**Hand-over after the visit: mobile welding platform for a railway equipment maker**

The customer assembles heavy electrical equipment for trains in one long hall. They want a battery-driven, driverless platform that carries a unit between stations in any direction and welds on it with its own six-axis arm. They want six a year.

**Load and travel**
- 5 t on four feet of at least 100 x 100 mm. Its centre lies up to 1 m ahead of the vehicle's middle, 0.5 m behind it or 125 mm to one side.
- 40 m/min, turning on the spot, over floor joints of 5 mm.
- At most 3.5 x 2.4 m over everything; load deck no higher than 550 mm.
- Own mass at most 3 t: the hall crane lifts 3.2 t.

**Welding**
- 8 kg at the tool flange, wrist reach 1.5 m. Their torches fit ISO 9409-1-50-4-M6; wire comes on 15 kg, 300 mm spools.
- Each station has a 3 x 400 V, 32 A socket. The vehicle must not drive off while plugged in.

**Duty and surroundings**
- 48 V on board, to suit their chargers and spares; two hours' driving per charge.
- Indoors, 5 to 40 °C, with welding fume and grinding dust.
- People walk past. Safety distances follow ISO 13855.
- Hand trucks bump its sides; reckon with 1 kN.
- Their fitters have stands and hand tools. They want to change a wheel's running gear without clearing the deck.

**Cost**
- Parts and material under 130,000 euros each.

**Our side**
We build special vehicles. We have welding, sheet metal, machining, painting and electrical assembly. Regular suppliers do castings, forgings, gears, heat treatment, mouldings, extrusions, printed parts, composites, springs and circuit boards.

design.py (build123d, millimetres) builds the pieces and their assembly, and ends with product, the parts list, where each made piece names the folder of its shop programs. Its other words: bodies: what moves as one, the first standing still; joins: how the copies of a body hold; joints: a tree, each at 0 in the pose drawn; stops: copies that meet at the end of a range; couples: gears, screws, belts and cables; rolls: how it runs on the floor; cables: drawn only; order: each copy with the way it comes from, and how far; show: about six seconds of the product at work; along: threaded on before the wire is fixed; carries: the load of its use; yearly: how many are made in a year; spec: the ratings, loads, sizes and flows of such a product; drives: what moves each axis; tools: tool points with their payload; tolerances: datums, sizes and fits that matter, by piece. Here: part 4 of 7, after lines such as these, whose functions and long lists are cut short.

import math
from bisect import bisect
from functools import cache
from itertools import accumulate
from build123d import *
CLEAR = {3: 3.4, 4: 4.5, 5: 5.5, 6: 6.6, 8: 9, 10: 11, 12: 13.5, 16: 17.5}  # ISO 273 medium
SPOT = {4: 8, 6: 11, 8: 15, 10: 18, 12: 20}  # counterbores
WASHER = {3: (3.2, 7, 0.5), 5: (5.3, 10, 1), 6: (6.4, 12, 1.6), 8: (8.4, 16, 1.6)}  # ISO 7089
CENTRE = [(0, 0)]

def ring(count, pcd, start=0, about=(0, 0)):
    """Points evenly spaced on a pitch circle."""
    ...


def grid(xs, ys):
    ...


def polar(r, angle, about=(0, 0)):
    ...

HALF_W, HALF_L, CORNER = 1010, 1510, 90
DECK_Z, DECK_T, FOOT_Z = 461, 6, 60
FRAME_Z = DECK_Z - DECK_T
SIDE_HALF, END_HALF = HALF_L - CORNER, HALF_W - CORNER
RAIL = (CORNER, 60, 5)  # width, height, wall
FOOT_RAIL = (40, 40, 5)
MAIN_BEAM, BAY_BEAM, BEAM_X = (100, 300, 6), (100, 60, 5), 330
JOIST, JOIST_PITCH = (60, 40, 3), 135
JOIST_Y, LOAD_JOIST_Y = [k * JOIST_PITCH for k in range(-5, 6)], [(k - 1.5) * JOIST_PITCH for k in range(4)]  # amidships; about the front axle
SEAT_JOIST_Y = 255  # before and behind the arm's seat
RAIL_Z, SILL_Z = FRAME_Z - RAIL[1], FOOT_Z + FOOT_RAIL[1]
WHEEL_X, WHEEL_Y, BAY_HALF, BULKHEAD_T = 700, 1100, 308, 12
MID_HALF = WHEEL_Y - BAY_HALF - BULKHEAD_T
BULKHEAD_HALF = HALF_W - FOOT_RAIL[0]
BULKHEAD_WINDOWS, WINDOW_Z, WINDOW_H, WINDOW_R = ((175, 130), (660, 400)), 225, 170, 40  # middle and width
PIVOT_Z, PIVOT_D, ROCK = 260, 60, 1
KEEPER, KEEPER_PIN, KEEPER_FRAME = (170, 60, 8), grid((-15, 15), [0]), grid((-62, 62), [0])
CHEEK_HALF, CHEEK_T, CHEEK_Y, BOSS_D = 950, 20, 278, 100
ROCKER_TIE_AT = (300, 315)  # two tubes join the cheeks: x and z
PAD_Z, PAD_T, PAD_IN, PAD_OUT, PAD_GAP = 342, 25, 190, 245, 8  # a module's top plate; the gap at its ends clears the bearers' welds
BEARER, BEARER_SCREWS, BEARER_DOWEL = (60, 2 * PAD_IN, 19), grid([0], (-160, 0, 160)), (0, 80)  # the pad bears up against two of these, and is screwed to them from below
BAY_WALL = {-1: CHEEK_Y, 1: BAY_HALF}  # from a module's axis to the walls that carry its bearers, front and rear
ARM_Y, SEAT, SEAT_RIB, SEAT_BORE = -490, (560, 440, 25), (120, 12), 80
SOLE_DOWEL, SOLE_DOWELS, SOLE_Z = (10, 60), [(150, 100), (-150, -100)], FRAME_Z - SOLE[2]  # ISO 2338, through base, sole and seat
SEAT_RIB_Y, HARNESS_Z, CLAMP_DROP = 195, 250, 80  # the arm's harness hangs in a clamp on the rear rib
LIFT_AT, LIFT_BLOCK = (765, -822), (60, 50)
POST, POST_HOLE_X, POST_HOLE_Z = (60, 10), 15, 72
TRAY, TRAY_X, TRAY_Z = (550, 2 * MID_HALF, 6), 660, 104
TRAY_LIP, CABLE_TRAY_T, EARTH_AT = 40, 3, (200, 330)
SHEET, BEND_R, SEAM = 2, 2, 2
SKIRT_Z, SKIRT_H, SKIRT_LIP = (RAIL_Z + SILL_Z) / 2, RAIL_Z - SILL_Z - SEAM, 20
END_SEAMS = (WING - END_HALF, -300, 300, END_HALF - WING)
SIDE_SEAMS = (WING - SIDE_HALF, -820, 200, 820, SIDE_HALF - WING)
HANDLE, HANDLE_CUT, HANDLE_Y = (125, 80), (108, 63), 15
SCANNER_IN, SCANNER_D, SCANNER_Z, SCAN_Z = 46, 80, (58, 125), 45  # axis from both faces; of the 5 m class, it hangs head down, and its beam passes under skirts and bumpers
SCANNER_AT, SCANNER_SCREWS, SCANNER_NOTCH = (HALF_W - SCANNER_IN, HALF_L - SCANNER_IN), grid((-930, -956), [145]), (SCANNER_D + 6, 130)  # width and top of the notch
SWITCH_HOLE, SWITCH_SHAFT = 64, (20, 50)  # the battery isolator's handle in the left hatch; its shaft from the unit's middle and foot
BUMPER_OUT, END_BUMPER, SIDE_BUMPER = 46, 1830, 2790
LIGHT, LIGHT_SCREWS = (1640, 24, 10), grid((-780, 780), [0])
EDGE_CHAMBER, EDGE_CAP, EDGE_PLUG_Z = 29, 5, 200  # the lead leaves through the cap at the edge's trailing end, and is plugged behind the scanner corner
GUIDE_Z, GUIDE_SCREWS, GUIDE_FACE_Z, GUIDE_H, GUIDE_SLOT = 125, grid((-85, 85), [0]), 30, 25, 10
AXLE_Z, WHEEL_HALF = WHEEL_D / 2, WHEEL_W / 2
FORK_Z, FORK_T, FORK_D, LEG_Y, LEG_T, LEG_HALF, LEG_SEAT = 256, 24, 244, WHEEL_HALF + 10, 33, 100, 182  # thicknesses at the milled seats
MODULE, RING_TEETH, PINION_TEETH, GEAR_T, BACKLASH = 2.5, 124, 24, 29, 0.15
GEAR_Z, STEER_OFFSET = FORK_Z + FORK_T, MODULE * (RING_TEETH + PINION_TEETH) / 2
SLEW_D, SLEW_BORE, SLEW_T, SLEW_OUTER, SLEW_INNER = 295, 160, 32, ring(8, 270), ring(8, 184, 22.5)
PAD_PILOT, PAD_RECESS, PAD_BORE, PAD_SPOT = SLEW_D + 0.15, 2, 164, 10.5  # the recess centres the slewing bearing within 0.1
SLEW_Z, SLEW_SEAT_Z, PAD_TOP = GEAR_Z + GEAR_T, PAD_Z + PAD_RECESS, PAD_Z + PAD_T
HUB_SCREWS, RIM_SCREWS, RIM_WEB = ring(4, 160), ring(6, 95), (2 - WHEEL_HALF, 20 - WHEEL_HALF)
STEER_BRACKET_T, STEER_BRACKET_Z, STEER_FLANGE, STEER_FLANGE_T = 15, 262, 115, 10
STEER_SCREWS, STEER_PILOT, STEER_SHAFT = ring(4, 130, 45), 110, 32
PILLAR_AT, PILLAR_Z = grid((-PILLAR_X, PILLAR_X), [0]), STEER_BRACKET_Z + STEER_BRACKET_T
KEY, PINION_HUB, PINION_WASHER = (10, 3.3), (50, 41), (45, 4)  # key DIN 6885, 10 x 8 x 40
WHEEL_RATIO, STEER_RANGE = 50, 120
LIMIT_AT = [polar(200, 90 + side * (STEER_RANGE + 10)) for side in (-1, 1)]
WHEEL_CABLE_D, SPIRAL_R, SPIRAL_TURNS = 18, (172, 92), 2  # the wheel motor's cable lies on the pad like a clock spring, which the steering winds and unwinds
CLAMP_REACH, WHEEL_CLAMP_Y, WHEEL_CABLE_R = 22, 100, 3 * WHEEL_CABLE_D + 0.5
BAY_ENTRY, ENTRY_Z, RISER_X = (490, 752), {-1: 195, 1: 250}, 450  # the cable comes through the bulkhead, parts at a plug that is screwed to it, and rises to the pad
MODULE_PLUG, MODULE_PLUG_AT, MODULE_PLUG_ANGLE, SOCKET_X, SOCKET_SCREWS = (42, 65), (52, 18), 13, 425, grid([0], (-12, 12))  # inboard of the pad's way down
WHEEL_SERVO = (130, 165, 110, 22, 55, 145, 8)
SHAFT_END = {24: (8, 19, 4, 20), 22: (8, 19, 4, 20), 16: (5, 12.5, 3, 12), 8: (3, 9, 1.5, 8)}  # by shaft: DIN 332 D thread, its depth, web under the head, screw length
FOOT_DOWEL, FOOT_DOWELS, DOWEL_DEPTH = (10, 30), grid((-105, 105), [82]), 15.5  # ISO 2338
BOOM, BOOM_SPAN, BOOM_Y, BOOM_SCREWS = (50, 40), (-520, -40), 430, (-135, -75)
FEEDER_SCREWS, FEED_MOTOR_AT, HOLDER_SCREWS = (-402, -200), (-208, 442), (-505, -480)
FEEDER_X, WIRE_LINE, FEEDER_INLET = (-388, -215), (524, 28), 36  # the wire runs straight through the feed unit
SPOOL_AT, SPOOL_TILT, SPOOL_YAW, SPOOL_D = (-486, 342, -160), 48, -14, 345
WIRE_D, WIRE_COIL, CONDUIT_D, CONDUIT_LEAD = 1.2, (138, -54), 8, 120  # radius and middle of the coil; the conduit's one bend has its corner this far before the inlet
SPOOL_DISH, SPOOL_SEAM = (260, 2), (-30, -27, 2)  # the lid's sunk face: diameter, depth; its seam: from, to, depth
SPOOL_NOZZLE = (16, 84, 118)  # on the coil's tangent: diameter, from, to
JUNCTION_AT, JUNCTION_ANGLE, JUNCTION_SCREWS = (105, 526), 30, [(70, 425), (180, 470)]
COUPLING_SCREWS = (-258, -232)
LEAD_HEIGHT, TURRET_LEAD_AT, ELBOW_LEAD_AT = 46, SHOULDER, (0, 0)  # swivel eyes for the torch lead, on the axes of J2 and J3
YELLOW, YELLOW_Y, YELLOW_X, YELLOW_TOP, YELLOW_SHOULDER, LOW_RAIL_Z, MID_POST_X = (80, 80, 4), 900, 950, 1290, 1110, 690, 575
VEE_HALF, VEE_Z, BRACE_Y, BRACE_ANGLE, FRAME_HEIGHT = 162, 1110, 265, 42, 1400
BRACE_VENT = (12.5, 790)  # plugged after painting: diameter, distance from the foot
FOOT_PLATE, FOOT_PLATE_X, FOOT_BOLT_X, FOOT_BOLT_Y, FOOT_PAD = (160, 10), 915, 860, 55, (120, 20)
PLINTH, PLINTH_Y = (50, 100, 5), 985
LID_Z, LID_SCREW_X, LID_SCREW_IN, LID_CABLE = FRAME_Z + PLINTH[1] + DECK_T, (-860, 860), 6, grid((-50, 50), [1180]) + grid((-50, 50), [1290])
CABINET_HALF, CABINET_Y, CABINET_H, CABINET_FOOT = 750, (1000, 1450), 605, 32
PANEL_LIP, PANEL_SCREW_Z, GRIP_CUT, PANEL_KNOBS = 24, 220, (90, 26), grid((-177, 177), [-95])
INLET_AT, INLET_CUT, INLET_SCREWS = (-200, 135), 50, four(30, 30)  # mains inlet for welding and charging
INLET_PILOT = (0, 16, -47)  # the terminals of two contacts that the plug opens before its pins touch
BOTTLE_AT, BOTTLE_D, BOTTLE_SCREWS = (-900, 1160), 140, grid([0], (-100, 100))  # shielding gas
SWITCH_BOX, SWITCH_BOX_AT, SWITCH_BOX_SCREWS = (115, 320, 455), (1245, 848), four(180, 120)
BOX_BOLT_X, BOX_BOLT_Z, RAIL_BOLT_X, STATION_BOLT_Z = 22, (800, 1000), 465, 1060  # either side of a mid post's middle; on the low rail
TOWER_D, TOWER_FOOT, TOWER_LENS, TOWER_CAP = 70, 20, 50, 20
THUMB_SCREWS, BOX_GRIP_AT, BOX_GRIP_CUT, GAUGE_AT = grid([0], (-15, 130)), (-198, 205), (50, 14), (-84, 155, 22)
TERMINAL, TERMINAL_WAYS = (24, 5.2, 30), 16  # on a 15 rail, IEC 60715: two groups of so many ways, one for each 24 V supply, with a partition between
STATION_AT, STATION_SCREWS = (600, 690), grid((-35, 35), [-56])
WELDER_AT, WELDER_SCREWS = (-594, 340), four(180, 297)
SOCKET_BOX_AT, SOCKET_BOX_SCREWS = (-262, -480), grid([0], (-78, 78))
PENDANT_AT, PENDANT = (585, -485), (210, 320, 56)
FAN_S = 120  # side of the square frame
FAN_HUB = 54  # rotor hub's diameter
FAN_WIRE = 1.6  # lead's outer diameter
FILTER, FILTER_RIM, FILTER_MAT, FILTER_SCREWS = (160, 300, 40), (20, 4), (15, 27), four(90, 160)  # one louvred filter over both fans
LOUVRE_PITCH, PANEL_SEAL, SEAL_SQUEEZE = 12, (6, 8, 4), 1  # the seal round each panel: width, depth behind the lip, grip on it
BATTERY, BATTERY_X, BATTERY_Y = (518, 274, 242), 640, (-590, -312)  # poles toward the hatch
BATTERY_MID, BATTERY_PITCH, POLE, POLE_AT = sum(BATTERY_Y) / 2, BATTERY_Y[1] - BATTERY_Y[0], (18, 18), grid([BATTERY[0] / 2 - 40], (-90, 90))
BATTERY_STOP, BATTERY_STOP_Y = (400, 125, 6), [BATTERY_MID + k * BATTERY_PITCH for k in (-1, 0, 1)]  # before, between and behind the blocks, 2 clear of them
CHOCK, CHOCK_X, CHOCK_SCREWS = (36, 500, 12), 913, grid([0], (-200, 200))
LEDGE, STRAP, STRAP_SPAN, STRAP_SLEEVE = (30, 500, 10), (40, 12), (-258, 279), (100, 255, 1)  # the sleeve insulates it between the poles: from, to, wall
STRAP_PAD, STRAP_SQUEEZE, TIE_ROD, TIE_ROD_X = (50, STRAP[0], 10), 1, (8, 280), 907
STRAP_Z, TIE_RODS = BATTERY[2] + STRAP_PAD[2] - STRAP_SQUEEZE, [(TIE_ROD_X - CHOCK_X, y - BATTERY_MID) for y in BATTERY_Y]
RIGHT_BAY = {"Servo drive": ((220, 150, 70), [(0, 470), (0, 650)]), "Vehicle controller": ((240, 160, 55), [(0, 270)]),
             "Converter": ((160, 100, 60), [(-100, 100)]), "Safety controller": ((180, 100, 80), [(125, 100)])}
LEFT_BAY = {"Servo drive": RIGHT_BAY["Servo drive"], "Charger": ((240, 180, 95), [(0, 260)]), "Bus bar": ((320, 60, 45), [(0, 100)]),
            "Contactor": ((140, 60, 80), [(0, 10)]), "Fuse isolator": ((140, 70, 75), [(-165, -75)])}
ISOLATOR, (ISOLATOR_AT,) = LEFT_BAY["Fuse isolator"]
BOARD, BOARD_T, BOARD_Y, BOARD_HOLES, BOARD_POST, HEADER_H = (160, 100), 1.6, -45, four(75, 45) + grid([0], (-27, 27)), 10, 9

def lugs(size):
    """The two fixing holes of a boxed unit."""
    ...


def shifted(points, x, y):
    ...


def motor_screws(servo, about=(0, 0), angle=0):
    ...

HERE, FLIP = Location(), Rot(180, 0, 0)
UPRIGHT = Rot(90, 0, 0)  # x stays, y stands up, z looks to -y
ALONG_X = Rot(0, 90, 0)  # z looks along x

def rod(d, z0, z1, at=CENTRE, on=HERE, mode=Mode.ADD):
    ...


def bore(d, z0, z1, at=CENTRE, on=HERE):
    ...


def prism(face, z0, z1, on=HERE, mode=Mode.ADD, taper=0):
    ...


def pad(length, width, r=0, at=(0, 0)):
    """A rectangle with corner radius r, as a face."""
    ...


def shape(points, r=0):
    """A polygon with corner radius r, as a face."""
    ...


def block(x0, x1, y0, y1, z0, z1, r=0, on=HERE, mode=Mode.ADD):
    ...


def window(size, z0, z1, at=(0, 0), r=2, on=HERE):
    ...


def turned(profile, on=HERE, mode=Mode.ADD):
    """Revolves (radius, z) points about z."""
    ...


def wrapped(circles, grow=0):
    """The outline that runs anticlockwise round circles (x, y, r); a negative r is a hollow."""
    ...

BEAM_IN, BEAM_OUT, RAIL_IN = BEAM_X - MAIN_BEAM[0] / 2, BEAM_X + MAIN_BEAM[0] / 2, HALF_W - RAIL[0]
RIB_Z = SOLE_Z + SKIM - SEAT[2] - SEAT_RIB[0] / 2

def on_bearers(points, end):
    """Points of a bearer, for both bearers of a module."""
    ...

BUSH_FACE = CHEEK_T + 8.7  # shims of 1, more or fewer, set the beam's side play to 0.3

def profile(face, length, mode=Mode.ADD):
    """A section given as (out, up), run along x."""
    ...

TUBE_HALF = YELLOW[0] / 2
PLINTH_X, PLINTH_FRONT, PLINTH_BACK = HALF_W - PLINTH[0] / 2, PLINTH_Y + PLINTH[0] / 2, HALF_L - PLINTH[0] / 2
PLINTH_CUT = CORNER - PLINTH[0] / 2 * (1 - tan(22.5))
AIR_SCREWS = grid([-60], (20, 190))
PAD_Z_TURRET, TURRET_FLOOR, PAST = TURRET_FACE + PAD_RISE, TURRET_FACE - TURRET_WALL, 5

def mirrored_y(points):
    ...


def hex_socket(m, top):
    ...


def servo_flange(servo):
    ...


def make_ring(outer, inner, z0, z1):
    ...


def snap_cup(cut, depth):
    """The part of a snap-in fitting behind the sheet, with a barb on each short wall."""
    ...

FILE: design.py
def make_fan_leads():
    start, end = -FAN_HUB / 2 + 0.9, -FAN_S / 2 - 12  # the first 12 mm of about 300
    with BuildPart() as leads:
        with Locations(*[Location((x, (start + end) / 2, FAN_WIRE / 2), (90, 0, 0)) for x in (-FAN_WIRE / 2, FAN_WIRE / 2)]):
            Cylinder(FAN_WIRE / 2 - 0.02, start - end)
    return leads.part


def make_filter_hood():
    """x is up; the louvres fall outward."""
    (height, width, depth), (rim, t) = FILTER, FILTER_RIM
    with BuildPart() as part:
        prism(pad(height + 2 * rim, width + 2 * rim, 8), 0, t)
        prism(pad(height, width, 4), t, depth)
        window((height - 4, width - 4), 0, depth)
        for x in range(LOUVRE_PITCH // 2 - height // 2, height // 2 - LOUVRE_PITCH, LOUVRE_PITCH):
            blade = [(x, depth), (x + 2, depth), (x + LOUVRE_PITCH + 2, FILTER_MAT[1]), (x + LOUVRE_PITCH, FILTER_MAT[1])]
            prism(shape(blade), 1 - width / 2, width / 2 - 1, UPRIGHT)
        bore(CLEAR[4], 0, t, FILTER_SCREWS)
    return part.part


def make_filter_mat():
    with BuildPart() as part:
        prism(pad(FILTER[0] - 4, FILTER[1] - 4, 2), *FILTER_MAT)
    return part.part


def make_panel_seal():
    """On the edge of a panel's lips; it presses on the shell and on the plinth's lid."""
    (width, depth, grip), x, y = PANEL_SEAL, CABINET_HALF - SHEET, CABINET_H / 2 - SHEET
    with BuildPart() as part:
        block(-x - SEAL_SQUEEZE, x + SEAL_SQUEEZE, -y - SHEET - SEAL_SQUEEZE, y + SEAL_SQUEEZE, -PANEL_LIP - depth, -PANEL_LIP, BEND_R + SEAL_SQUEEZE)
        block(SHEET - x, x - SHEET, SHEET - y, y - SHEET, -PANEL_LIP, grip - PANEL_LIP)
        window((2 * (x - width), 2 * (y - width)), -PANEL_LIP - depth, 0)
    return part.part


def make_mains_inlet():
    with BuildPart() as part:
        prism(pad(75, 75, 8), 0, 4)
        rod(60, 4, 55)
        rod(INLET_CUT - 2, -35, 0)
        prism(pad(20, 10, 2, INLET_PILOT[:2]), INLET_PILOT[2], -35)
        bore(CLEAR[4], 0, 4, INLET_SCREWS)
    return part.part


def make_cylinder_holder():
    with BuildPart() as part:
        prism(pad(160, 230, 20), 0, 4)
        rod(BOTTLE_D + 6, 4, 300)
        bore(BOTTLE_D + 2, 4, 300)
        bore(CLEAR[6], 0, 4, BOTTLE_SCREWS)
    return part.part


def make_gas_cylinder():
    with BuildPart() as part:
        rod(BOTTLE_D, 4, 450)
        fillet(part.edges().sort_by(Axis.Z)[-1], 52)
        rod(32, 450, 540)
        rod(44, 0, 60, [(0, 510)], UPRIGHT)  # regulator
    return part.part


def make_work_clamp():
    with BuildPart() as part:
        prism(shape([(-70, -20), (10, -6), (70, -14), (70, -2), (30, 0), (70, 2), (70, 14), (10, 6), (-70, 20), (-70, 10), (-10, 0), (-70, -10)]), 0, 24)
    return part.part


def make_lead_holder():
    with BuildPart() as part:
        rod(6, -8, 0)
        rod(24, 0, 5)
        rod(12, 5, LEAD_HEIGHT - 14)
        rod(34, -6, 6, [(-LEAD_HEIGHT, 0)], ALONG_X)
        bore(22, -7, 7, [(-LEAD_HEIGHT, 0)], ALONG_X)
    return part.part


def make_panel_knob():
    with BuildPart() as part:
        turned([(0, -8), (3, -8), (3, 0), (10, 0), (10, 12), (22, 18), (22, 27), (18, 31), (0, 32)])
    return part.part


def make_thumb_screw():
    with BuildPart() as part:
        turned([(0, -8), (2, -8), (2, 0), (5, 0), (5, 10), (12, 12), (12, 19), (11, 20), (0, 20)])
    return part.part


def make_vent_plug():
    r = BRACE_VENT[0] / 2
    with BuildPart() as part:
        turned([(0, -8), (r - 0.6, -8), (r + 0.3, -6), (r + 0.3, 0), (12, 0), (12, 1.5), (9, 3), (0, 3)])
    return part.part


def make_handle():
    with BuildPart() as part:
        prism(pad(*HANDLE, 5), 0, 3)
        snap_cup(HANDLE_CUT, 24)
        window((HANDLE_CUT[0] - 3.4, HANDLE_CUT[1] - 3.4), -22.5, 0)
        window((HANDLE_CUT[0] - 3.4, HANDLE_CUT[1] - 16), 0, 3, (0, -6.3))
    return part.part


def make_bezel(cut, rise):
    with BuildPart() as part:
        prism(pad(cut[0] + 8, cut[1] + 8, 4), 0, rise)
        snap_cup(cut, 24)
        window((cut[0] - 3.4, cut[1] - 3.4), -24, 0)
    return part.part


def make_button(d):
    with BuildPart() as part:
        rod(22, -16, 0)
        turned([(0, 0), (d / 2, 0), (d / 2, 9), (d / 2 - 3, 12), (0, 13)])
    return part.part


def make_stop_collar():
    with BuildPart() as part:
        rod(22, -16, 0)
        rod(60, 0, 1.5)
        rod(30, 1.5, 14)
    return part.part


def make_stop_mushroom(z=14):
    with BuildPart() as part:
        turned([(0, z), (11, z), (11, z + 6), (20, z + 8), (20, z + 16), (14, z + 21), (0, z + 22)])
    return part.part


def make_contact_block():
    with BuildPart() as part:
        rod(29, -12, -SHEET)
        prism(pad(28, 38, 2), -44, -12)
        bore(22, -18, 0)
    return part.part


def make_scanner():
    """On its bracket, which lies on the end bulkhead: x across, y up from the floor, z outward."""
    (low, high), r = SCANNER_Z, SCANNER_D / 2
    axis = Pos(-SCANNER_AT[0], 0, RAIL[0] - SCANNER_IN) * Rot(-90, 0, 0)
    with BuildPart() as part:
        block(2 - BULKHEAD_HALF, 2 - END_HALF, low + 20, SCANNER_SCREWS[0][1] + 12, 0, 4, 4)
        block(2 - BULKHEAD_HALF, 15 - SCANNER_AT[0], low + 25, high - 5, 4, 12)
        turned([(0, SCAN_Z - 15), (r - 12, SCAN_Z - 15), (r - 4, low), (r, low), (r, high - 3), (r - 3, high), (0, high)], axis)
        bore(CLEAR[6], 0, 4, SCANNER_SCREWS)
    return part.part


def make_key_switch():
    with BuildPart() as part:
        add(make_button(28))
        prism(pad(22, 26, 6, (0, 23)), -1.2, 1.2, UPRIGHT)
    return part.part

def make_safety_edge(length):
    with BuildPart() as part:
        half = [(6.5, 6), (3, 6), (3, 17), (10.5, 17), (10.5, 12), (13.5, 12), (13.5, 16), (BUMPER_OUT - 10, 16), (BUMPER_OUT - 3, 12), (BUMPER_OUT, 5)]
        profile(shape(half + mirrored_y(half)[::-1]), length)
        profile(pad(24, 22, 8, (EDGE_CHAMBER, 0)), length - 2 * EDGE_CAP, Mode.SUBTRACT)
    return part.part


def make_light_strip():
    with BuildPart() as part:
        prism(pad(*LIGHT[:2]), 0, 3)
        prism(pad(LIGHT[0] - 120, LIGHT[1]), 3, LIGHT[2])
        bore(CLEAR[5], 0, 3, LIGHT_SCREWS)
    return part.part


def make_guidance_sensor():
    face = GUIDE_FACE_Z - GUIDE_Z
    with BuildPart() as part:
        block(-100, 100, face, GUIDE_SLOT + 12, 0, 4, 4)
        block(-75, 75, face, face + GUIDE_H, 4, 30, 4)
        for at in GUIDE_SCREWS:
            window((CLEAR[6], 2 * GUIDE_SLOT + CLEAR[6]), 0, 4, at, 3)
    return part.part


def make_lifting_plug():
    with BuildPart() as part:
        turned([(0, -25), (12, -25), (12, 0), (32, 0), (32, 2), (29, 4), (0, 4)])
        hex_socket(14, 4)
    return part.part


def make_unit(size):
    """A boxed electrical unit on a base plate, with cooling ribs and a terminal strip."""
    length, width, height = size
    with BuildPart() as part:
        prism(pad(length + 48, width), 0, 4)
        prism(pad(length, width, 3), 4, height)
        for k in range(-3, 4):
            window((length / 16, 0.6 * width), 0.85 * height, height, (k * length / 8, 0.2 * width), 0)
        block(-0.4 * length, 0.4 * length, -0.42 * width, -0.42 * width + 12, height, height + 10)
        bore(CLEAR[6], 0, 4, lugs(size))
    return part.part


def make_fuse_isolator():
    """Its lockable handle stands in the hatch, which comes off over it."""
    shaft, skirt_x = Pos(0, *SWITCH_SHAFT) * Rot(0, -90, 0), HALF_W - TRAY_X + ISOLATOR_AT[0]
    with BuildPart() as part:
        add(make_unit(ISOLATOR))
        rod(20, ISOLATOR[0] / 2, skirt_x - 12, on=shaft)
    return part.part


def make_isolator_handle():
    with BuildPart() as part:
        rod(SWITCH_HOLE - 4, -12, 0)
        prism(pad(SWITCH_HOLE - 8, 14, 5), 0, 18)
        bore(8, -8, 8, [(12, 9)], UPRIGHT)  # for a padlock
    return part.part


def make_battery():
    length, width, height = BATTERY
    with BuildPart() as part:
        prism(pad(length - 10, width - 6, 8), 0, height - 30)
        prism(pad(length, width, 8), height - 30, height)
        chamfer(part.faces().sort_by(Axis.Z)[-1].edges(), 3)
        rod(POLE[0], height, height + POLE[1], POLE_AT)
        rod(24, height, height + 5, grid((-200, -140, -80, 80, 140), [0]))
    return part.part


def make_pole_boot():
    r, height = POLE[0] / 2, POLE[1]
    with BuildPart() as part:
        turned([(r - 0.2, 0), (r + 3, 0), (r + 3, height), (r, height + 6), (r - 2, height + 6), (r - 2, height), (r - 0.2, height)])
    return part.part


def make_strap_sleeve():
    (width, t), (start, end, wall) = STRAP, STRAP_SLEEVE
    with BuildPart() as part:
        prism(pad(t + 2 * wall, width + 2 * wall, wall) - pad(t - 0.04, width - 0.04), start, end, Pos(0, 0, t / 2) * ALONG_X)
    return part.part


def make_standoff():
    with BuildPart() as part:
        prism(shape(ring(6, 6.3)), 0, BOARD_POST)
        rod(3, -6, 0)
        bore(3, 3, BOARD_POST)
    return part.part


def make_terminal_rail():
    width, pitch, height = TERMINAL
    ways = [side * (1 + pitch * (k + 0.5)) for side in (-1, 1) for k in range(TERMINAL_WAYS)]
    with BuildPart() as part:
        prism(pad(15, 230), 0, 2)
        prism(pad(15, 2 * max(ways) + pitch), 2, 5)
        prism(pad(width, 2 * max(ways) + pitch), 5, height)
        prism(pad(width, 2), height, height + 6)
        bore(3.5, height - 5, height, grid((-8, 8), ways))  # two clamping screws to a way
        bore(CLEAR[6], 0, 2, grid([0], (-100, 100)))
    return part.part


def make_tower_foot():
    with BuildPart() as part:
        rod(22, -16, 0)
        rod(TOWER_D, 0, TOWER_FOOT)
    return part.part


def make_tower_lens():
    r = TOWER_D / 2
    with BuildPart() as part:
        turned([(0, 0), (r - 3, 0), (r - 3, 3), (r, 5), (r, TOWER_LENS - 5), (r - 3, TOWER_LENS - 3), (r - 3, TOWER_LENS), (0, TOWER_LENS)])
    return part.part


def make_tower_cap():
    with BuildPart() as part:
        rod(TOWER_D, 0, TOWER_CAP)
        fillet(part.edges().sort_by(Axis.Z)[-1], 6)
    return part.part


def make_switch_box():
    depth, width, height = SWITCH_BOX
    with BuildPart() as part:
        prism(pad(height, width, 12), 0, depth)
        for x in (-200, -175, -150, -125, -100, -75, 100, 125, 150, 175):
            window((10, width - 120), depth - 6, depth, (x, 0))
        bore(6, 0, 14, SWITCH_BOX_SCREWS)
    return part.part


def make_switch_knob():
    with BuildPart() as part:
        rod(56, 0, 8)
        prism(pad(14, 60, 5), 8, 28)
    return part.part


def make_air_unit():
    with BuildPart() as part:
        block(-75, -45, 5, 205, 0, 8, 4)
        block(-75, -45, 160, 178, 8, 140)
        for z, d in ((50, 44), (118, 40)):
            rod(d, -210, 5, [(-60, z)], UPRIGHT)
        block(GAUGE_AT[0], -75, GAUGE_AT[1] - 7, GAUGE_AT[1] + 15, GAUGE_AT[2] - 7, GAUGE_AT[2] + 7)
        bore(5, 0, 8, AIR_SCREWS)
    return part.part


def make_air_gauge():
    with BuildPart() as part:
        rod(40, 0, 34)
        bore(34, 32, 34)
    return part.part


STATION_LUG = Pos(MID_POST_X + BOX_BOLT_X - STATION_AT[0], YELLOW_Y - TUBE_HALF - STATION_AT[1], STATION_BOLT_Z - DECK_Z) * UPRIGHT  # on the mid post


def make_station_stand():
    with BuildPart() as part:
        block(-55, 55, -70, 40, 0, 8, 6)
        block(-27, 27, -25, 40, 8, 300, 4)
        block(20, 195, 25, 145, 115, 290, 6)
        block(-15, 105, 25, 145, 290, 575, 6)
        block(105, 140, 90, 120, 380, 460)
        block(-10, 20, -55, -25, 0, 25, on=STATION_LUG)
        block(-10, 20, -25, 12, 0, 6, on=STATION_LUG)
        bore(CLEAR[6], 0, 6, on=STATION_LUG)
        bore(CLEAR[6], 0, 8, STATION_SCREWS)
    return part.part


def make_station_motor():
    with BuildPart() as part:
        rod(56, 85, 245, [(82, -7)])
        block(70, 94, 0, 25, 150, 200)
    return part.part


def make_station_cutter():
    with BuildPart() as part:
        block(40, 140, -25, 25, 372, 392)
        block(110, 160, -25, 25, 392, 470, 4)
        rod(90, -25, 25, [(75, 500)], UPRIGHT)
        block(70, 120, -10, 25, 440, 480)
    return part.part


def make_station_sensor():
    with BuildPart() as part:
        prism(pad(28, 20, 3, (0, 182)), 25, 29, UPRIGHT)
    return part.part


def make_station_tank():
    with BuildPart() as part:
        block(140, 232, 70, 160, 367, 583, 8)
    return part.part


def make_cooling_unit():
    with BuildPart() as part:
        prism(pad(440, 620), 0, 4)
        prism(pad(440, 560, 20), 4, 230)
        for k in range(5):
            block(-160, 160, -280, -274, 50 + 30 * k, 62 + 30 * k, mode=Mode.SUBTRACT)
        bore(CLEAR[6], 0, 4, WELDER_SCREWS)
    return part.part


SOURCE_FRONT = Pos(-76, -280, 436) * UPRIGHT


def make_welding_source():
    with BuildPart() as part:
        prism(pad(272, 412, 14), -370, 0, SOURCE_FRONT)
        window((212, 330), -12, 0, (0, -8), 8, SOURCE_FRONT)
    return part.part


def make_welder_mat():
    with BuildPart() as part:
        block(-120, 120, 206, 214, -360, -30, 3, SOURCE_FRONT)
    return part.part


def make_welder_panel():
    with BuildPart() as part:
        prism(pad(210, 328, 8, (0, -8)), -12, -5, SOURCE_FRONT)
        for x in (-40, 40):
            window((55, 28), -7, -5, (x, 122), 2, SOURCE_FRONT)
        rod(36, -5, 12, [(0, 50)], SOURCE_FRONT)
        rod(30, -5, 4, [(-55, -120), (55, -120)], SOURCE_FRONT)
    return part.part


def make_socket_box():
    with BuildPart() as part:
        prism(pad(110, 176, 6), 0, 4)
        prism(pad(110, 130, 10), 4, 95)
        rod(34, 65, 80, [(-22, 50), (22, 50)], UPRIGHT)
        bore(CLEAR[6], 0, 4, SOCKET_BOX_SCREWS)
    return part.part


def make_pendant():
    width, length, height = PENDANT
    with BuildPart() as part:
        prism(pad(width, length, 30), 0, height)
        chamfer(part.faces().sort_by(Axis.Z)[-1].edges(), 10)
        window((150, 210), height - 2, height, (0, -25), 6)
    return part.part


def make_pendant_key():
    with BuildPart() as part:
        rod(30, 0, 14)
        prism(pad(26, 8, 3), 14, 40)
    return part.part


def make_pendant_screen():
    with BuildPart() as part:
        prism(pad(148, 208, 6, (0, -25)), PENDANT[2] - 2, PENDANT[2] - 0.5)
        for x, y in grid((-54, -18, 18, 54), (-110, -80)):
            prism(pad(26, 20, 3, (x, y)), PENDANT[2] - 0.5, PENDANT[2] + 1)
    return part.part


BOOM_TOP, BOOM_Z = BOOM_Y + BOOM[0] / 2, PAD_Z_TURRET + BOOM[1] / 2
ON_BOOM = Pos(0, BOOM_TOP, BOOM_Z) * Rot(-90, 0, 0)
SPOOL = Pos(*SPOOL_AT) * Rot(0, SPOOL_YAW, 0) * Rot(SPOOL_TILT, 0, 0)
CONDUIT_CORNER = (FEEDER_X[0] - FEEDER_INLET - CONDUIT_LEAD, *WIRE_LINE)


def pay_off():
    """Where the wire leaves the coil, with z along its tangent toward the conduit's bend."""
    corner, (r, z) = (SPOOL.inverse() * Pos(CONDUIT_CORNER)).position, WIRE_COIL
    start = Vector(*polar(r, math.degrees(math.atan2(corner.Y, corner.X) + math.acos(r / math.hypot(corner.X, corner.Y)))), z)
    return Plane(start, z_dir=corner - start).location


def make_feeder():
    with BuildPart() as part:
        block(FEEDER_SCREWS[0] - 10, FEEDER_SCREWS[1] + 10, -20, 20, 0, 4, on=ON_BOOM)
        prism(shape([(-330, BOOM_TOP + 4), (FEEDER_X[1], BOOM_TOP + 4), (FEEDER_X[1], 540), (-295, 590), (FEEDER_X[0], 550), (FEEDER_X[0], 502), (-330, 502)], 12), -4, 60)
        block(-262, -165, 400, 490, 34, 44, 10)
        bore(CLEAR[6], 0, 4, grid(FEEDER_SCREWS, [0]), ON_BOOM)
    return part.part


def make_feeder_motor():
    with BuildPart() as part:
        rod(96, 44, 104, [FEED_MOTOR_AT])
        block(-300, -214, BOOM_TOP + 3, 520, 44, 61, mode=Mode.SUBTRACT)
    return part.part


def make_feeder_knob():
    with BuildPart() as part:
        turned([(0, 60), (22, 60), (22, 72), (18, 76), (0, 76)], Pos(-315, 556))
    return part.part


def make_feeder_inlet():
    inlet = Pos(FEEDER_X[0], *WIRE_LINE) * Rot(0, -90, 0)
    with BuildPart() as part:
        prism(shape(ring(6, 28)), 0, 14, inlet)
        rod(20, 14, FEEDER_INLET, on=inlet)
    return part.part


def make_feeder_cap():
    with BuildPart() as part:
        turned([(0, 104), (40, 104), (38, 114), (26, 121), (0, 124)], Pos(*FEED_MOTOR_AT))
    return part.part


def strut(d, a, b):
    rod(d, 0, (Vector(b) - Vector(a)).length, on=Plane(a, z_dir=Vector(b) - Vector(a)).location)


def make_spool_holder():
    knob, knee = (SPOOL * Pos(0, 0, 18)).position, (-537, 352, 8)
    with BuildPart() as part:
        block(-565, -465, -16, 30, 0, 58, 8, ON_BOOM)
        block(-565, -465, -9, 30, 38, 58, on=ON_BOOM, mode=Mode.SUBTRACT)  # the conduit passes behind the cheek
        rod(52, -98, 2, on=SPOOL)
        rod(78, 2, 32, on=SPOOL)
        strut(26, knob, knee)
        block(-552, -522, 335, BOOM_TOP, -7, 25, 4)
        bore(CLEAR[6], 0, 62, grid(HOLDER_SCREWS, [0]), ON_BOOM)
        bore(SPOT[6] + 3, 4, 62, grid(HOLDER_SCREWS, [0]), ON_BOOM)
    return part.part


def make_spool_cover():
    with BuildPart() as part:
        rod(SPOOL_D, -108, 0)
        fillet(part.edges().filter_by(GeomType.CIRCLE), 18)
        bore(SPOOL_D - 24, -100, -6)
        bore(SPOOL_DISH[0], -SPOOL_DISH[1], 0)
        add(make_ring(SPOOL_D + 2, SPOOL_D - 2 * SPOOL_SEAM[2], *SPOOL_SEAM[:2]), mode=Mode.SUBTRACT)
        rod(*SPOOL_NOZZLE, on=pay_off())
        bore(CONDUIT_D, 0, SPOOL_NOZZLE[2], on=pay_off())
        bore(52, -6, 0)
    return part.part


def make_wire_spool():
    with BuildPart() as part:
        turned([(26, -97), (150, -97), (150, -93), (WIRE_COIL[0], -93), (WIRE_COIL[0], -12), (150, -12), (150, -8), (26, -8)])
    return part.part


def make_junction_box():
    with BuildPart() as part:
        prism(pad(170, 52, 14), -125, PAD_Z_TURRET, Pos(*JUNCTION_AT) * Rot(0, 0, JUNCTION_ANGLE))
        prism(wrapped([(*JUNCTION_SCREWS[0], 11), (*JUNCTION_SCREWS[1], 11), (165, 555, 10), (50, 490, 10)]), PAD_Z_TURRET, PAD_Z_TURRET + 4)
        bore(CLEAR[8], PAD_Z_TURRET, 0, JUNCTION_SCREWS)
    return part.part


def make_coupling_bracket():
    with BuildPart() as part:
        prism(shape([(-340, 222), (-215, 222), (-215, BOOM_TOP - 5), (-275, BOOM_TOP - 5), (-275, 280), (-340, 280)], 8), PAD_Z_TURRET - 4, PAD_Z_TURRET)
        bore(CLEAR[6], PAD_Z_TURRET - 4, 0, grid(COUPLING_SCREWS, [BOOM_Y]))
    return part.part


def make_water_sockets():
    with BuildPart() as part:
        rod(66, PAD_Z_TURRET, 36, [(-245, 243)])
        bore(30, 26, 36, [(-245, 243)])
        block(-335, -270, 278, 286, PAD_Z_TURRET, 20)
        block(-275, -255, 260, 286, PAD_Z_TURRET, 20)
        block(-345, -300, 286, 320, PAD_Z_TURRET, 30, 6)
    return part.part


def make_gas_coupling():
    with BuildPart() as part:
        prism(shape(ring(6, 50, 0, (-316, 250))), PAD_Z_TURRET, 22)
        rod(26, 22, 40, [(-316, 250)])
    return part.part


# ================================================================ where each copy goes, in the order of assembly

PLACES, BODIES, JOINS, ORDER = {}, {"frame": []}, [], []
JOINTS, COUPLES, DRIVES = [], [], []
UP, DOWN, AHEAD, BEHIND = (0, 0, 1), (0, 0, -1), (0, -1, 0), (0, 1, 0)


def point(frame, x=0, y=0, z=0):
    return [round(v, 3) for v in (frame * Pos(x, y, z)).position]


def heading(frame, way=UP):
    return [round(v, 6) for v in (frame * Pos(way)).position - frame.position]


def copy_of(piece, place, on):
    PLACES.setdefault(piece, []).append(place)
    name = f"{piece}-{len(PLACES[piece])}"
    BODIES.setdefault(on, []).append(name)
    return name


def fit(steps, piece, place, way=UP, travel=400, on="frame", **joined):
    """Puts a copy in from way, given in its own axes, and joins it to earlier ones."""
    name = copy_of(piece, place, on)
    steps.append({"put": [name], "from": heading(place, way), "travel": travel})
    JOINS.extend([name, other, how] for how, others in joined.items() for other in others)
    return name


def fit_unit(steps, place, parts, way=UP, travel=400):
    """Puts the (piece, body) or (piece, body, offset) parts of one bought unit in together."""
    names = [copy_of(piece, place * offset[0] if offset else place, on) for piece, on, *offset in parts]
    steps.append({"put": names, "from": heading(place, way), "travel": travel})
    return names


def fit_group(steps, name, inner, frame, way, travel):
    ORDER.append({"group": name, "steps": inner})
    steps.append({"put": ["@" + name], "from": heading(frame, way), "travel": travel})


def screw(steps, kind, m, length, frame, points, z=0, on="frame", below=False, reach=5):
    turn = FLIP if below else HERE
    names = [copy_of(f"{kind} screw M{m}x{length}", frame * Pos(x, y, z) * turn, on) for x, y in points]
    steps.append({"put": names, "from": heading(frame * turn), "travel": length + reach})


def fit_along(piece, place, path, **joined):
    """Puts a copy in by several straight moves, listed from its place outward."""
    name = fit([], piece, place, **joined)
    ORDER.append({"put": [name], "path": path})


def behind(steps, piece, frame, points, z, on="frame", **joined):
    """Nuts or washers on the far side of a wall."""
    for x, y in points:
        fit(steps, piece, frame * Pos(x, y, z) * FLIP, travel=15, on=on, **joined)


def fit_grommet(steps, size, place, wall, on="frame"):
    fit(steps, f"{size.capitalize()} grommet", place, travel=40, on=on, press=[wall])


def hinge(name, on, moves, frame, span=None):
    JOINTS.append({"name": name, "type": "hinge", "on": on, "moves": moves, "at": point(frame), "axis": heading(frame), **({"range": span} if span else {})})


def fit_servo(steps, name, servo, place, on, rotor, length, wheel):
    """The gear or pulley is screwed to the motor's shaft on the bench, and goes in with it."""
    bench, (m, _, web, end_screw) = [], SHAFT_END[servo[3]]
    stator, shaft, *_ = fit_unit(bench, place, [(f"{name} stator", on), (f"{name} rotor", rotor), (f"{name} brake", on), (f"{name} encoder", on)])
    driver = fit(bench, wheel, place, travel=servo[4], on=rotor)
    screw(bench, "Cap", m, end_screw, place, CENTRE, servo[4] + web, rotor)
    fit_group(steps, f"{rotor} and motor", bench, place, DOWN, servo[4] + 40)
    screw(steps, "Cap", servo[6], length, place, motor_screws(servo), -servo_flange(servo), on, below=True)
    return stator, shaft, driver


# ---- welded chassis (MAG fillet welds)
SIDES = {1: Pos(HALF_W, 0) * Rot(0, 0, 90), -1: Pos(-HALF_W, 0) * Rot(0, 0, -90)}  # x along the side, y inward
ENDS = {-1: Pos(0, -HALF_L), 1: Pos(0, HALF_L) * Rot(0, 0, 180)}
LENGTHWISE, BOTH = Rot(0, 0, 90), (1, -1)


def wall_at(end, y):
    return Rot(0, 0, 90 + 90 * end) * Pos(0, -y) * UPRIGHT


def bulkhead(end, y, **joined):
    return fit(ORDER, "Bulkhead", wall_at(end, y), **joined)


def fit_bearers(steps, end, walls, on):
    """walls: the one behind the modules (1) and the one ahead of them (-1)."""
    for side, way in grid(BOTH, BOTH):
        place = MODULES[side, end] * Rot(0, 0, 90 - 90 * way) * Pos(BAY_WALL[end] - BEARER[0] / 2, 0, PAD_TOP)
        fit(steps, "Pad bearer", place, on=on, weld=[walls[side * way]])


seat = fit(ORDER, "Arm seat", Pos(0, ARM_Y, SOLE_Z))
ribs = [fit(ORDER, "Seat rib", Pos(0, ARM_Y + SEAT_RIB_Y * end, RIB_Z) * UPRIGHT, AHEAD, weld=[seat]) for end in BOTH]
beams = [fit(ORDER, "Main beam", Pos(side * BEAM_X, 0, FRAME_Z - MAIN_BEAM[1] / 2) * LENGTHWISE, (0, -side, 0), weld=[seat, *ribs]) for side in BOTH]
for side, beam in zip(BOTH, beams):
    fit(ORDER, "Battery ledge", Pos(side * (BEAM_OUT + LEDGE[0] / 2), BATTERY_MID, TRAY_Z + STRAP_Z + STRAP[1]), (side, 0, 0), weld=[beam])
inner_walls = {end: bulkhead(end, MID_HALF, weld=beams) for end in BOTH}
bay_beams = {end: [fit(ORDER, "Bay beam", Pos(side * BEAM_X, end * WHEEL_Y, FRAME_Z - BAY_BEAM[1] / 2) * LENGTHWISE, weld=[inner_walls[end]]) for side in BOTH] for end in BOTH}
MODULES = {(side, end): Pos(side * WHEEL_X, end * WHEEL_Y) * Rot(0, 0, 90 * side) for end in (-1, 1) for side in BOTH}
end_walls = {end: bulkhead(end, WHEEL_Y + BAY_HALF, weld=bay_beams[end]) for end in BOTH}
fit_bearers(ORDER, 1, {1: end_walls[1], -1: inner_walls[1]}, "frame")
TRAYS = {side: Pos(side * TRAY_X, 0, TRAY_Z) for side in BOTH}
trays = {side: fit(ORDER, name, TRAYS[side], DOWN, weld=inner_walls.values()) for side, name in ((1, "Right tray"), (-1, "Left tray"))}
for side, y in grid(BOTH, BATTERY_STOP_Y):
    fit(ORDER, "Battery stop", Pos(side * BATTERY_X, y, TRAY_Z) * UPRIGHT, BEHIND, weld=[trays[side]])
fit(ORDER, "Cable tray", Pos(0, 0, TRAY_Z), DOWN, weld=inner_walls.values())
walls = [*inner_walls.values(), *end_walls.values()]
side_rails = {side: fit(ORDER, "Side rail", Pos(side * (HALF_W - RAIL[0] / 2), 0, RAIL_Z + RAIL[1] / 2) * LENGTHWISE, (0, -side, 0), weld=walls) for side in BOTH}
end_rails = {end: fit(ORDER, "End rail", ENDS[end] * Pos(0, RAIL[0] / 2, RAIL_Z + RAIL[1] / 2), AHEAD, weld=[end_walls[end]]) for end in BOTH}
JOIST_Z = FRAME_Z - JOIST[1] / 2
for side, beam, front_beam, rear_beam in zip(BOTH, beams, bay_beams[-1], bay_beams[1]):
    for y, inner in ((BRACE_Y, beam), (YELLOW_Y, rear_beam)):
        foot_pad = fit(ORDER, "Foot pad", Pos(side * FOOT_BOLT_X, y, FRAME_Z), weld=[side_rails[side]])
        fit(ORDER, "Short joist", Pos(side * (BEAM_OUT + RAIL_IN - FOOT_PAD[0]) / 2, y, JOIST_Z), weld=[inner, foot_pad])
    for y, inner in [(y, beam) for y in JOIST_Y if abs(y - BRACE_Y) > JOIST[0]] + [(y - WHEEL_Y, front_beam) for y in LOAD_JOIST_Y]:
        fit(ORDER, "Side joist", Pos(side * (BEAM_OUT + RAIL_IN) / 2, y, JOIST_Z), weld=[inner, side_rails[side]])
for y in (ARM_Y - SEAT_JOIST_Y, ARM_Y + SEAT_JOIST_Y, *(y for y in JOIST_Y if y > ARM_Y + SEAT_JOIST_Y)):
    fit(ORDER, "Middle joist", Pos(0, y, JOIST_Z), weld=beams)
for y, end in [(y - WHEEL_Y, -1) for y in LOAD_JOIST_Y] + [(YELLOW_Y, 1)]:
    fit(ORDER, "Middle joist", Pos(0, y, JOIST_Z), weld=bay_beams[end])
FOOT_RAIL_AT = Pos(0, FOOT_RAIL[0] / 2, FOOT_Z + FOOT_RAIL[1] / 2)
SKIRT_AT = Pos(0, 0, SKIRT_Z) * UPRIGHT
side_posts = {}
for side in BOTH:
    sill = fit(ORDER, "Side foot rail", SIDES[side] * FOOT_RAIL_AT, AHEAD, weld=walls)
    for y in SIDE_SEAMS:
        side_posts[side, y] = fit(ORDER, "Skirt post" if y in SIDE_SEAMS[1:-1] else "Corner post", SIDES[side] * SKIRT_AT * Pos(side * y, 0, -SHEET), weld=[sill, side_rails[side]])
    fit(ORDER, "Lifting block", Pos(side * LIFT_AT[0], LIFT_AT[1], FRAME_Z), weld=[inner_walls[-1]])
for end in BOTH:
    posts = [fit(ORDER, "Skirt post" if x in END_SEAMS[1:-1] else "Corner post", ENDS[end] * SKIRT_AT * Pos(x, 0, -SHEET), weld=[end_rails[end]]) for x in END_SEAMS]
    webs = [fit(ORDER, "Bumper web", ENDS[end] * Pos(x, 0, FOOT_Z) * LENGTHWISE * UPRIGHT, AHEAD, weld=[end_walls[end], post]) for x, post in zip(END_SEAMS, posts)]
    fit(ORDER, "End foot rail", ENDS[end] * FOOT_RAIL_AT, DOWN, weld=posts + webs)

PLINTH_Z = FRAME_Z + PLINTH[1] / 2
plinth_front = fit(ORDER, "Plinth front", Pos(0, PLINTH_FRONT, PLINTH_Z), weld=bay_beams[1])
plinth_back = fit(ORDER, "Plinth back", Pos(0, PLINTH_BACK, PLINTH_Z) * Rot(0, 0, 180), weld=[end_rails[1]])
for side in BOTH:
    hand = Pos(0, 0, PLINTH_Z) * Rot(0, 90 - 90 * side, 0)
    flank = fit(ORDER, "Plinth side", hand * Pos(PLINTH_X, PLINTH_FRONT) * LENGTHWISE, (0, 0, side), weld=[plinth_front, side_rails[side]])
    fit(ORDER, "Plinth corner", hand * Pos(PLINTH_X, PLINTH_BACK - PLINTH_CUT) * Rot(0, 0, 135), (0, 0, side), weld=[flank, plinth_back])

EARTH, CHASSIS_EARTH = {}, TRAYS[-1] * Pos(*EARTH_AT)  # on a spot left bare of paint
fit(ORDER, "Washer M6", CHASSIS_EARTH, travel=30)
screw(ORDER, "Cap", 6, 10, CHASSIS_EARTH, CENTRE, WASHER[6][2])

# ---- edge guards and clips for the cables, after painting
for end in BOTH:
    for side in BOTH:
        for name, (x, _) in zip(("Lane guard", "Bay guard"), BULKHEAD_WINDOWS):
            fit(ORDER, name, wall_at(end, MID_HALF) * Pos(side * x, WINDOW_Z) * FLIP, travel=30, press=[inner_walls[end]])  # a U strip that grips the edge; one lip is drawn
        fit(ORDER, "Lane guard", wall_at(end, WHEEL_Y + BAY_HALF) * Pos(side * BULKHEAD_WINDOWS[0][0], WINDOW_Z, BULKHEAD_T), travel=30, press=[end_walls[end]])
CLAMP = Pos(0, ARM_Y + SEAT_RIB_Y + SEAT_RIB[1] / 2, HARNESS_Z + CLAMP_DROP) * Rot(0, 0, 180) * UPRIGHT
fit_along("Harness clamp", CLAMP, [[0, 200, 0], [0, 0, 400]])
ORDER.append({"put": [copy_of("Cap screw M6x12", CLAMP * Pos(0, 0, 3), "frame")], "path": [[0, 200, 0], [0, 0, 400]]})
CHANNEL_Z = RAIL_Z - 13  # the leads behind the side skirts run above the batteries' way out
for (side, y), post in side_posts.items():
    if y != SIDE_SEAMS[2]:
        past = math.copysign(POST[0], math.copysign(WHEEL_Y, y) - y)
        fit_along("Cable clip", Pos(side * (HALF_W - SHEET - POST[1]), y, CHANNEL_Z) * Rot(0, -90 * side, 0), [[-3 * side, 0, 0], [0, past, 0], [150 * side, 0, 0]], glue=[post])


def into_bay(side, end):
    """Both ends of the wheel cable's run through the bulkhead's window."""
    (x, y), z = BAY_ENTRY, ENTRY_Z[end]
    return [(side * x, end * y, z), (side * RISER_X, end * (WHEEL_Y - SPIRAL_R[0]), z)]


def module_plug(side, end):
    return wall_at(end, MID_HALF) * Pos(0, ENTRY_Z[end], BULKHEAD_T) * Rot(0, 0, 90 + 90 * side * end) * Pos(SOCKET_X, 0)


def fit_on_pad(steps, side, end, on):
    """The clamp of the wheel motor's cable, and the steering's limit switches."""
    module = MODULES[side, end]
    clamp = module * Pos(-side * end * (SPIRAL_R[0] + CLAMP_REACH), WHEEL_CLAMP_Y, PAD_TOP) * Rot(0, 0, 90 + 90 * side * end)
    fit(steps, "Wheel cable clamp", clamp, on=on)
    screw(steps, "Cap", 6, 12, clamp, CENTRE, 2, on)
    for x, y in LIMIT_AT:
        fit(steps, "Limit switch", module * Pos(x, y, PAD_Z), DOWN, on=on)
        fit(steps, "Lock nut", module * Pos(x, y, PAD_TOP) * FLIP, DOWN, 30, on)


# ---- rocking beam of the front pair
PIVOT = Pos(0, -WHEEL_Y, PIVOT_Z) * UPRIGHT
steps = []
cheeks = [fit(steps, "Rocker cheek", PIVOT * Pos(0, 0, CHEEK_Y), on="rocker")]
ties = [fit(steps, "Rocker tie", Pos(side * ROCKER_TIE_AT[0], -WHEEL_Y, ROCKER_TIE_AT[1]) * LENGTHWISE, on="rocker", weld=cheeks) for side in BOTH]
cheeks.append(fit(steps, "Rocker cheek", PIVOT * Rot(0, 180, 0) * Pos(0, 0, CHEEK_Y), on="rocker", weld=ties))
fit_bearers(steps, -1, dict(zip((-1, 1), cheeks)), "rocker")
for cheek, turn in zip(cheeks, (HERE, Rot(0, 180, 0))):
    hub = fit(steps, "Rocker boss", PIVOT * turn * Pos(0, 0, CHEEK_Y), on="rocker", weld=[cheek])
    fit(steps, "Rocker bush", PIVOT * turn * Pos(0, 0, CHEEK_Y), on="rocker", press=[hub])
fit_group(ORDER, "rocking beam", steps, HERE, DOWN, 500)
for turn in (HERE, Rot(0, 180, 0)):
    fit(ORDER, "Shim", PIVOT * turn * Pos(0, 0, CHEEK_Y + BUSH_FACE), AHEAD, 300)
fit(ORDER, "Rocker pin", PIVOT, travel=800)
KEEPER_AT = PIVOT * Pos(0, 0, BAY_HALF + BULKHEAD_T)
fit(ORDER, "Keeper", KEEPER_AT)
screw(ORDER, "Cap", 10, 20, KEEPER_AT, KEEPER_PIN + KEEPER_FRAME, KEEPER[2])
hinge("rock", "frame", "rocker", PIVOT, [-ROCK, ROCK])

# ---- four steer-drive modules: each is built whole on its pad, and comes out downward with its cable spiral after six screws and two plugs
WHEELS = []
for (side, end), module in MODULES.items():
    tag = f"{'rear' if end > 0 else 'front'} {'right' if side > 0 else 'left'}"
    carrier_body, fork, wheel, rotor, pinion = "frame" if end > 0 else "rocker", *(f"{tag} {word}" for word in ("fork", "wheel", "rotor", "pinion"))
    axle, motor = module * Pos(0, 0, AXLE_Z) * Rot(-90, 0, 0), module * Pos(0, LEG_Y + LEG_T, AXLE_Z) * UPRIGHT * Rot(0, 0, -90)
    steps = []
    plate = fit(steps, "Fork plate", module * Pos(0, 0, FORK_Z), on=fork)
    fit(steps, "Fork leg", module * Pos(0, LEG_Y, AXLE_Z) * UPRIGHT, AHEAD, on=fork, weld=[plate])
    _, hub = fit_unit(steps, axle, [("Hub reducer case", fork), ("Hub reducer output", wheel)], DOWN, 250)
    screw(steps, "Cap", 12, 50, axle, HUB_SCREWS, LEG_Y + LEG_T, fork)
    stator, shaft, sun = fit_servo(steps, "Wheel servo", WHEEL_SERVO, motor, fork, rotor, 30, "Hub reducer sun")
    tyre_steps = []
    rim = fit(tyre_steps, "Wheel rim", axle, on=wheel)
    tyre, band = fit_unit(tyre_steps, axle, [("Tyre", wheel), ("Tyre band", wheel)])
    JOINS.append([band, rim, "press"])
    fit_group(steps, f"{tag} wheel", tyre_steps, axle, DOWN, 250)
    screw(steps, "Cap", 12, 40, axle, RIM_SCREWS, RIM_WEB[0], wheel, below=True)
    gear = fit(steps, "Ring gear", module * Pos(0, 0, GEAR_Z), on=fork)
    _, slew = fit_unit(steps, module, [("Slewing outer ring", carrier_body), ("Slewing inner ring", fork)])
    fit(steps, "Centring ring", module * Pos(0, 0, GEAR_Z), on=fork, glue=[slew])
    screw(steps, "Cap", 10, 65, module, SLEW_INNER, SLEW_Z + 21, fork)
    top_plate = fit(steps, "Rear wheel pad" if end > 0 else "Front wheel pad", module * Pos(0, 0, PAD_Z), on=carrier_body)
    screw(steps, "Cap", 10, 35, module, SLEW_OUTER, PAD_TOP - PAD_SPOT, carrier_body)
    for x, y in on_bearers([BEARER_DOWEL], end):
        fit(steps, "Dowel 10x30", module * Pos(x, y, PAD_TOP - FOOT_DOWEL[1] / 2), travel=30, on=carrier_body, press=[top_plate])
    fit_on_pad(steps, side, end, carrier_body)

    steering, mesh, bench = module * Pos(0, -STEER_OFFSET), Rot(0, 0, 90 - 180 / PINION_TEETH), []
    fit(bench, "Steering bracket", steering * Pos(0, 0, STEER_BRACKET_Z), on=carrier_body)
    gearhead, _, spindle = fit_unit(bench, steering, [("Steering gearhead", carrier_body), ("Steering servo", carrier_body), ("Steering shaft", pinion, mesh)], DOWN, 100)
    screw(bench, "Cap", 8, 20, steering, STEER_SCREWS, STEER_BRACKET_Z - STEER_FLANGE_T, carrier_body, below=True)
    small = fit(bench, "Pinion", steering * mesh * Pos(0, 0, GEAR_Z), on=pinion)
    fit(bench, "Pinion washer", steering * Pos(0, 0, GEAR_Z + PINION_HUB[1]), travel=30, on=pinion)
    screw(bench, "Cap", 12, 25, steering, CENTRE, GEAR_Z + PINION_HUB[1] + PINION_WASHER[1], pinion)
    for x, y in PILLAR_AT:
        fit(bench, "Steering pillar", steering * Pos(x, y, PILLAR_Z), travel=100, on=carrier_body)
    fit_group(steps, f"{tag} steering", bench, module, DOWN, 400)
    screw(steps, "Cap", 12, 100, steering, PILLAR_AT, STEER_BRACKET_Z, carrier_body, below=True)
    fit_group(ORDER, f"{tag} module", steps, module, DOWN, 450)
    screw(ORDER, "Cap", 12, 40, module, on_bearers(BEARER_SCREWS, end), PAD_Z, carrier_body, below=True, reach=300)
    fit_along("Module plug", module_plug(side, end), [[0, 20 * end, 0], [0, 0, -300]])
    screw(ORDER, "Cap", 6, 12, module_plug(side, end), SOCKET_SCREWS, 3)

    hinge(f"{tag} steer", carrier_body, fork, module * Pos(0, 0, SLEW_Z + 16), [-STEER_RANGE, STEER_RANGE])
    hinge(pinion, carrier_body, pinion, steering * Pos(0, 0, STEER_BRACKET_Z - 10))
    hinge(wheel, fork, wheel, axle)
    hinge(rotor, fork, rotor, axle * Pos(0, 0, 150))
    COUPLES += [{"follows": pinion, "drive": f"{tag} steer", "ratio": -RING_TEETH / PINION_TEETH, "between": [small, gear]},
                {"follows": rotor, "drive": wheel, "ratio": WHEEL_RATIO, "between": [sun, hub], "unit": True}]
    DRIVES += [{"joint": f"{tag} steer", "by": [gearhead, spindle], "rated": 690, "peak": 1700, "speed": 50},
               {"joint": wheel, "by": [stator, shaft], "rated": 370, "peak": 900, "speed": 340, "brake": True}]
    WHEELS.append([wheel, tyre])


# ---- batteries and electrics in the side bays
def through_hatch(names, side, y):
    """In through the nearer hatch, and down on the tray."""
    aside = sum(SIDE_SEAMS[2:4]) / 2 - y if y > SIDE_SEAMS[2] else 0
    ORDER.append({"put": names, "path": [[0, 0, 130], [10 * side, aside, 0], [700 * side, 0, 0]]})

for side, bay in ((1, RIGHT_BAY), (-1, LEFT_BAY)):
    chock = Pos(side * CHOCK_X, BATTERY_MID, TRAY_Z) * Rot(0, 0, 90 - 90 * side)
    for y in BATTERY_Y:  # block, strap and chock slide in through the long hatch
        place, steps = Pos(side * BATTERY_X, y, TRAY_Z) * Rot(0, 0, 90 - 90 * side), []
        battery = fit(ORDER, "Battery", place, (1, 0, 0), 700, rests=[trays[side]])
        for at in POLE_AT:
            fit(ORDER, "Pole boot", place * Pos(*at, BATTERY[2]), travel=25, press=[battery])
        strap = fit(steps, "Battery strap", place * Pos(0, 0, STRAP_Z))
        fit(steps, "Strap sleeve", place * Pos(0, 0, STRAP_Z), (1, 0, 0), 200, press=[strap])  # shrunk on
        fit(steps, "Strap pad", place * Pos(0, 0, STRAP_Z), DOWN, 30, glue=[strap])
        ORDER.append({"group": f"strap of {battery}", "steps": steps})
        ORDER.append({"put": [f"@strap of {battery}"], "path": [[side * (LEDGE[0] + 2), 0, 0], [0, 0, 10], [side * 650, 0, 0]]})
    steps = []
    fit(steps, "Battery chock", chock)
    for x, y in TIE_RODS:
        fit(steps, "Tie rod M8x280", chock * Pos(x, y, TIE_ROD[1] + 1), travel=20)
        fit(steps, "Hex nut M8", chock * Pos(x, y, CHOCK[2]), travel=TIE_ROD[1])
    fit_group(ORDER, f"{'right' if side > 0 else 'left'} chock", steps, chock, (1, 0, 0), 200)
    screw(ORDER, "Cap", 6, 20, chock, CHOCK_SCREWS, CHOCK[2])
    for x, y in TIE_RODS:
        fit(ORDER, "Washer M8", chock * Pos(x, y, STRAP_Z + STRAP[1]), travel=22)
        fit(ORDER, "Nyloc nut M8", chock * Pos(x, y, STRAP_Z + STRAP[1] + WASHER[8][2]), travel=22)
    for name, (size, places) in bay.items():
        for x, y in places:
            parts = [copy_of(name, TRAYS[side] * Pos(x, y), "frame")]
            if size is ISOLATOR:
                parts.append(copy_of("Isolator handle", Pos(-HALF_W, y + SWITCH_SHAFT[0], TRAY_Z + SWITCH_SHAFT[1]) * Rot(0, -90, 0), "frame"))
            through_hatch(parts, side, y)
            through_hatch([copy_of("Cap screw M6x10", TRAYS[side] * Pos(*at, 4), "frame") for at in shifted(lugs(size), x, y)], side, y)
BOARD_AT = TRAYS[1] * Pos(0, BOARD_Y)
for name, points, z in (("Standoff", BOARD_HOLES, 0), ("Stop board", CENTRE, BOARD_POST), ("Cap screw M3x6", BOARD_HOLES, BOARD_POST + BOARD_T)):
    through_hatch([copy_of(name, BOARD_AT * Pos(x, y, z), "frame") for x, y in points], 1, BOARD_Y)
for end in BOTH:
    guide = ENDS[end] * Pos(0, RAIL[0], GUIDE_Z) * UPRIGHT
    fit(ORDER, "Guidance sensor", guide, AHEAD, 200)
    screw(ORDER, "Cap", 6, 12, guide, GUIDE_SCREWS, 4)
    wall = ENDS[end] * Pos(0, RAIL[0]) * UPRIGHT
    fit(ORDER, "Scanner", wall, AHEAD, 200)  # each sees 270 degrees, along one end and one side
    screw(ORDER, "Cap", 6, 12, wall, SCANNER_SCREWS, 4)
LIGHT_AT = ENDS[-1] * Pos(0, FOOT_RAIL[0] / 2, FOOT_Z) * FLIP
fit(ORDER, "Light strip", LIGHT_AT, travel=40)
screw(ORDER, "Button", 5, 10, LIGHT_AT, LIGHT_SCREWS, 3)

# ---- deck
DECK, LID = Pos(0, 0, DECK_Z), Pos(0, 0, LID_Z)
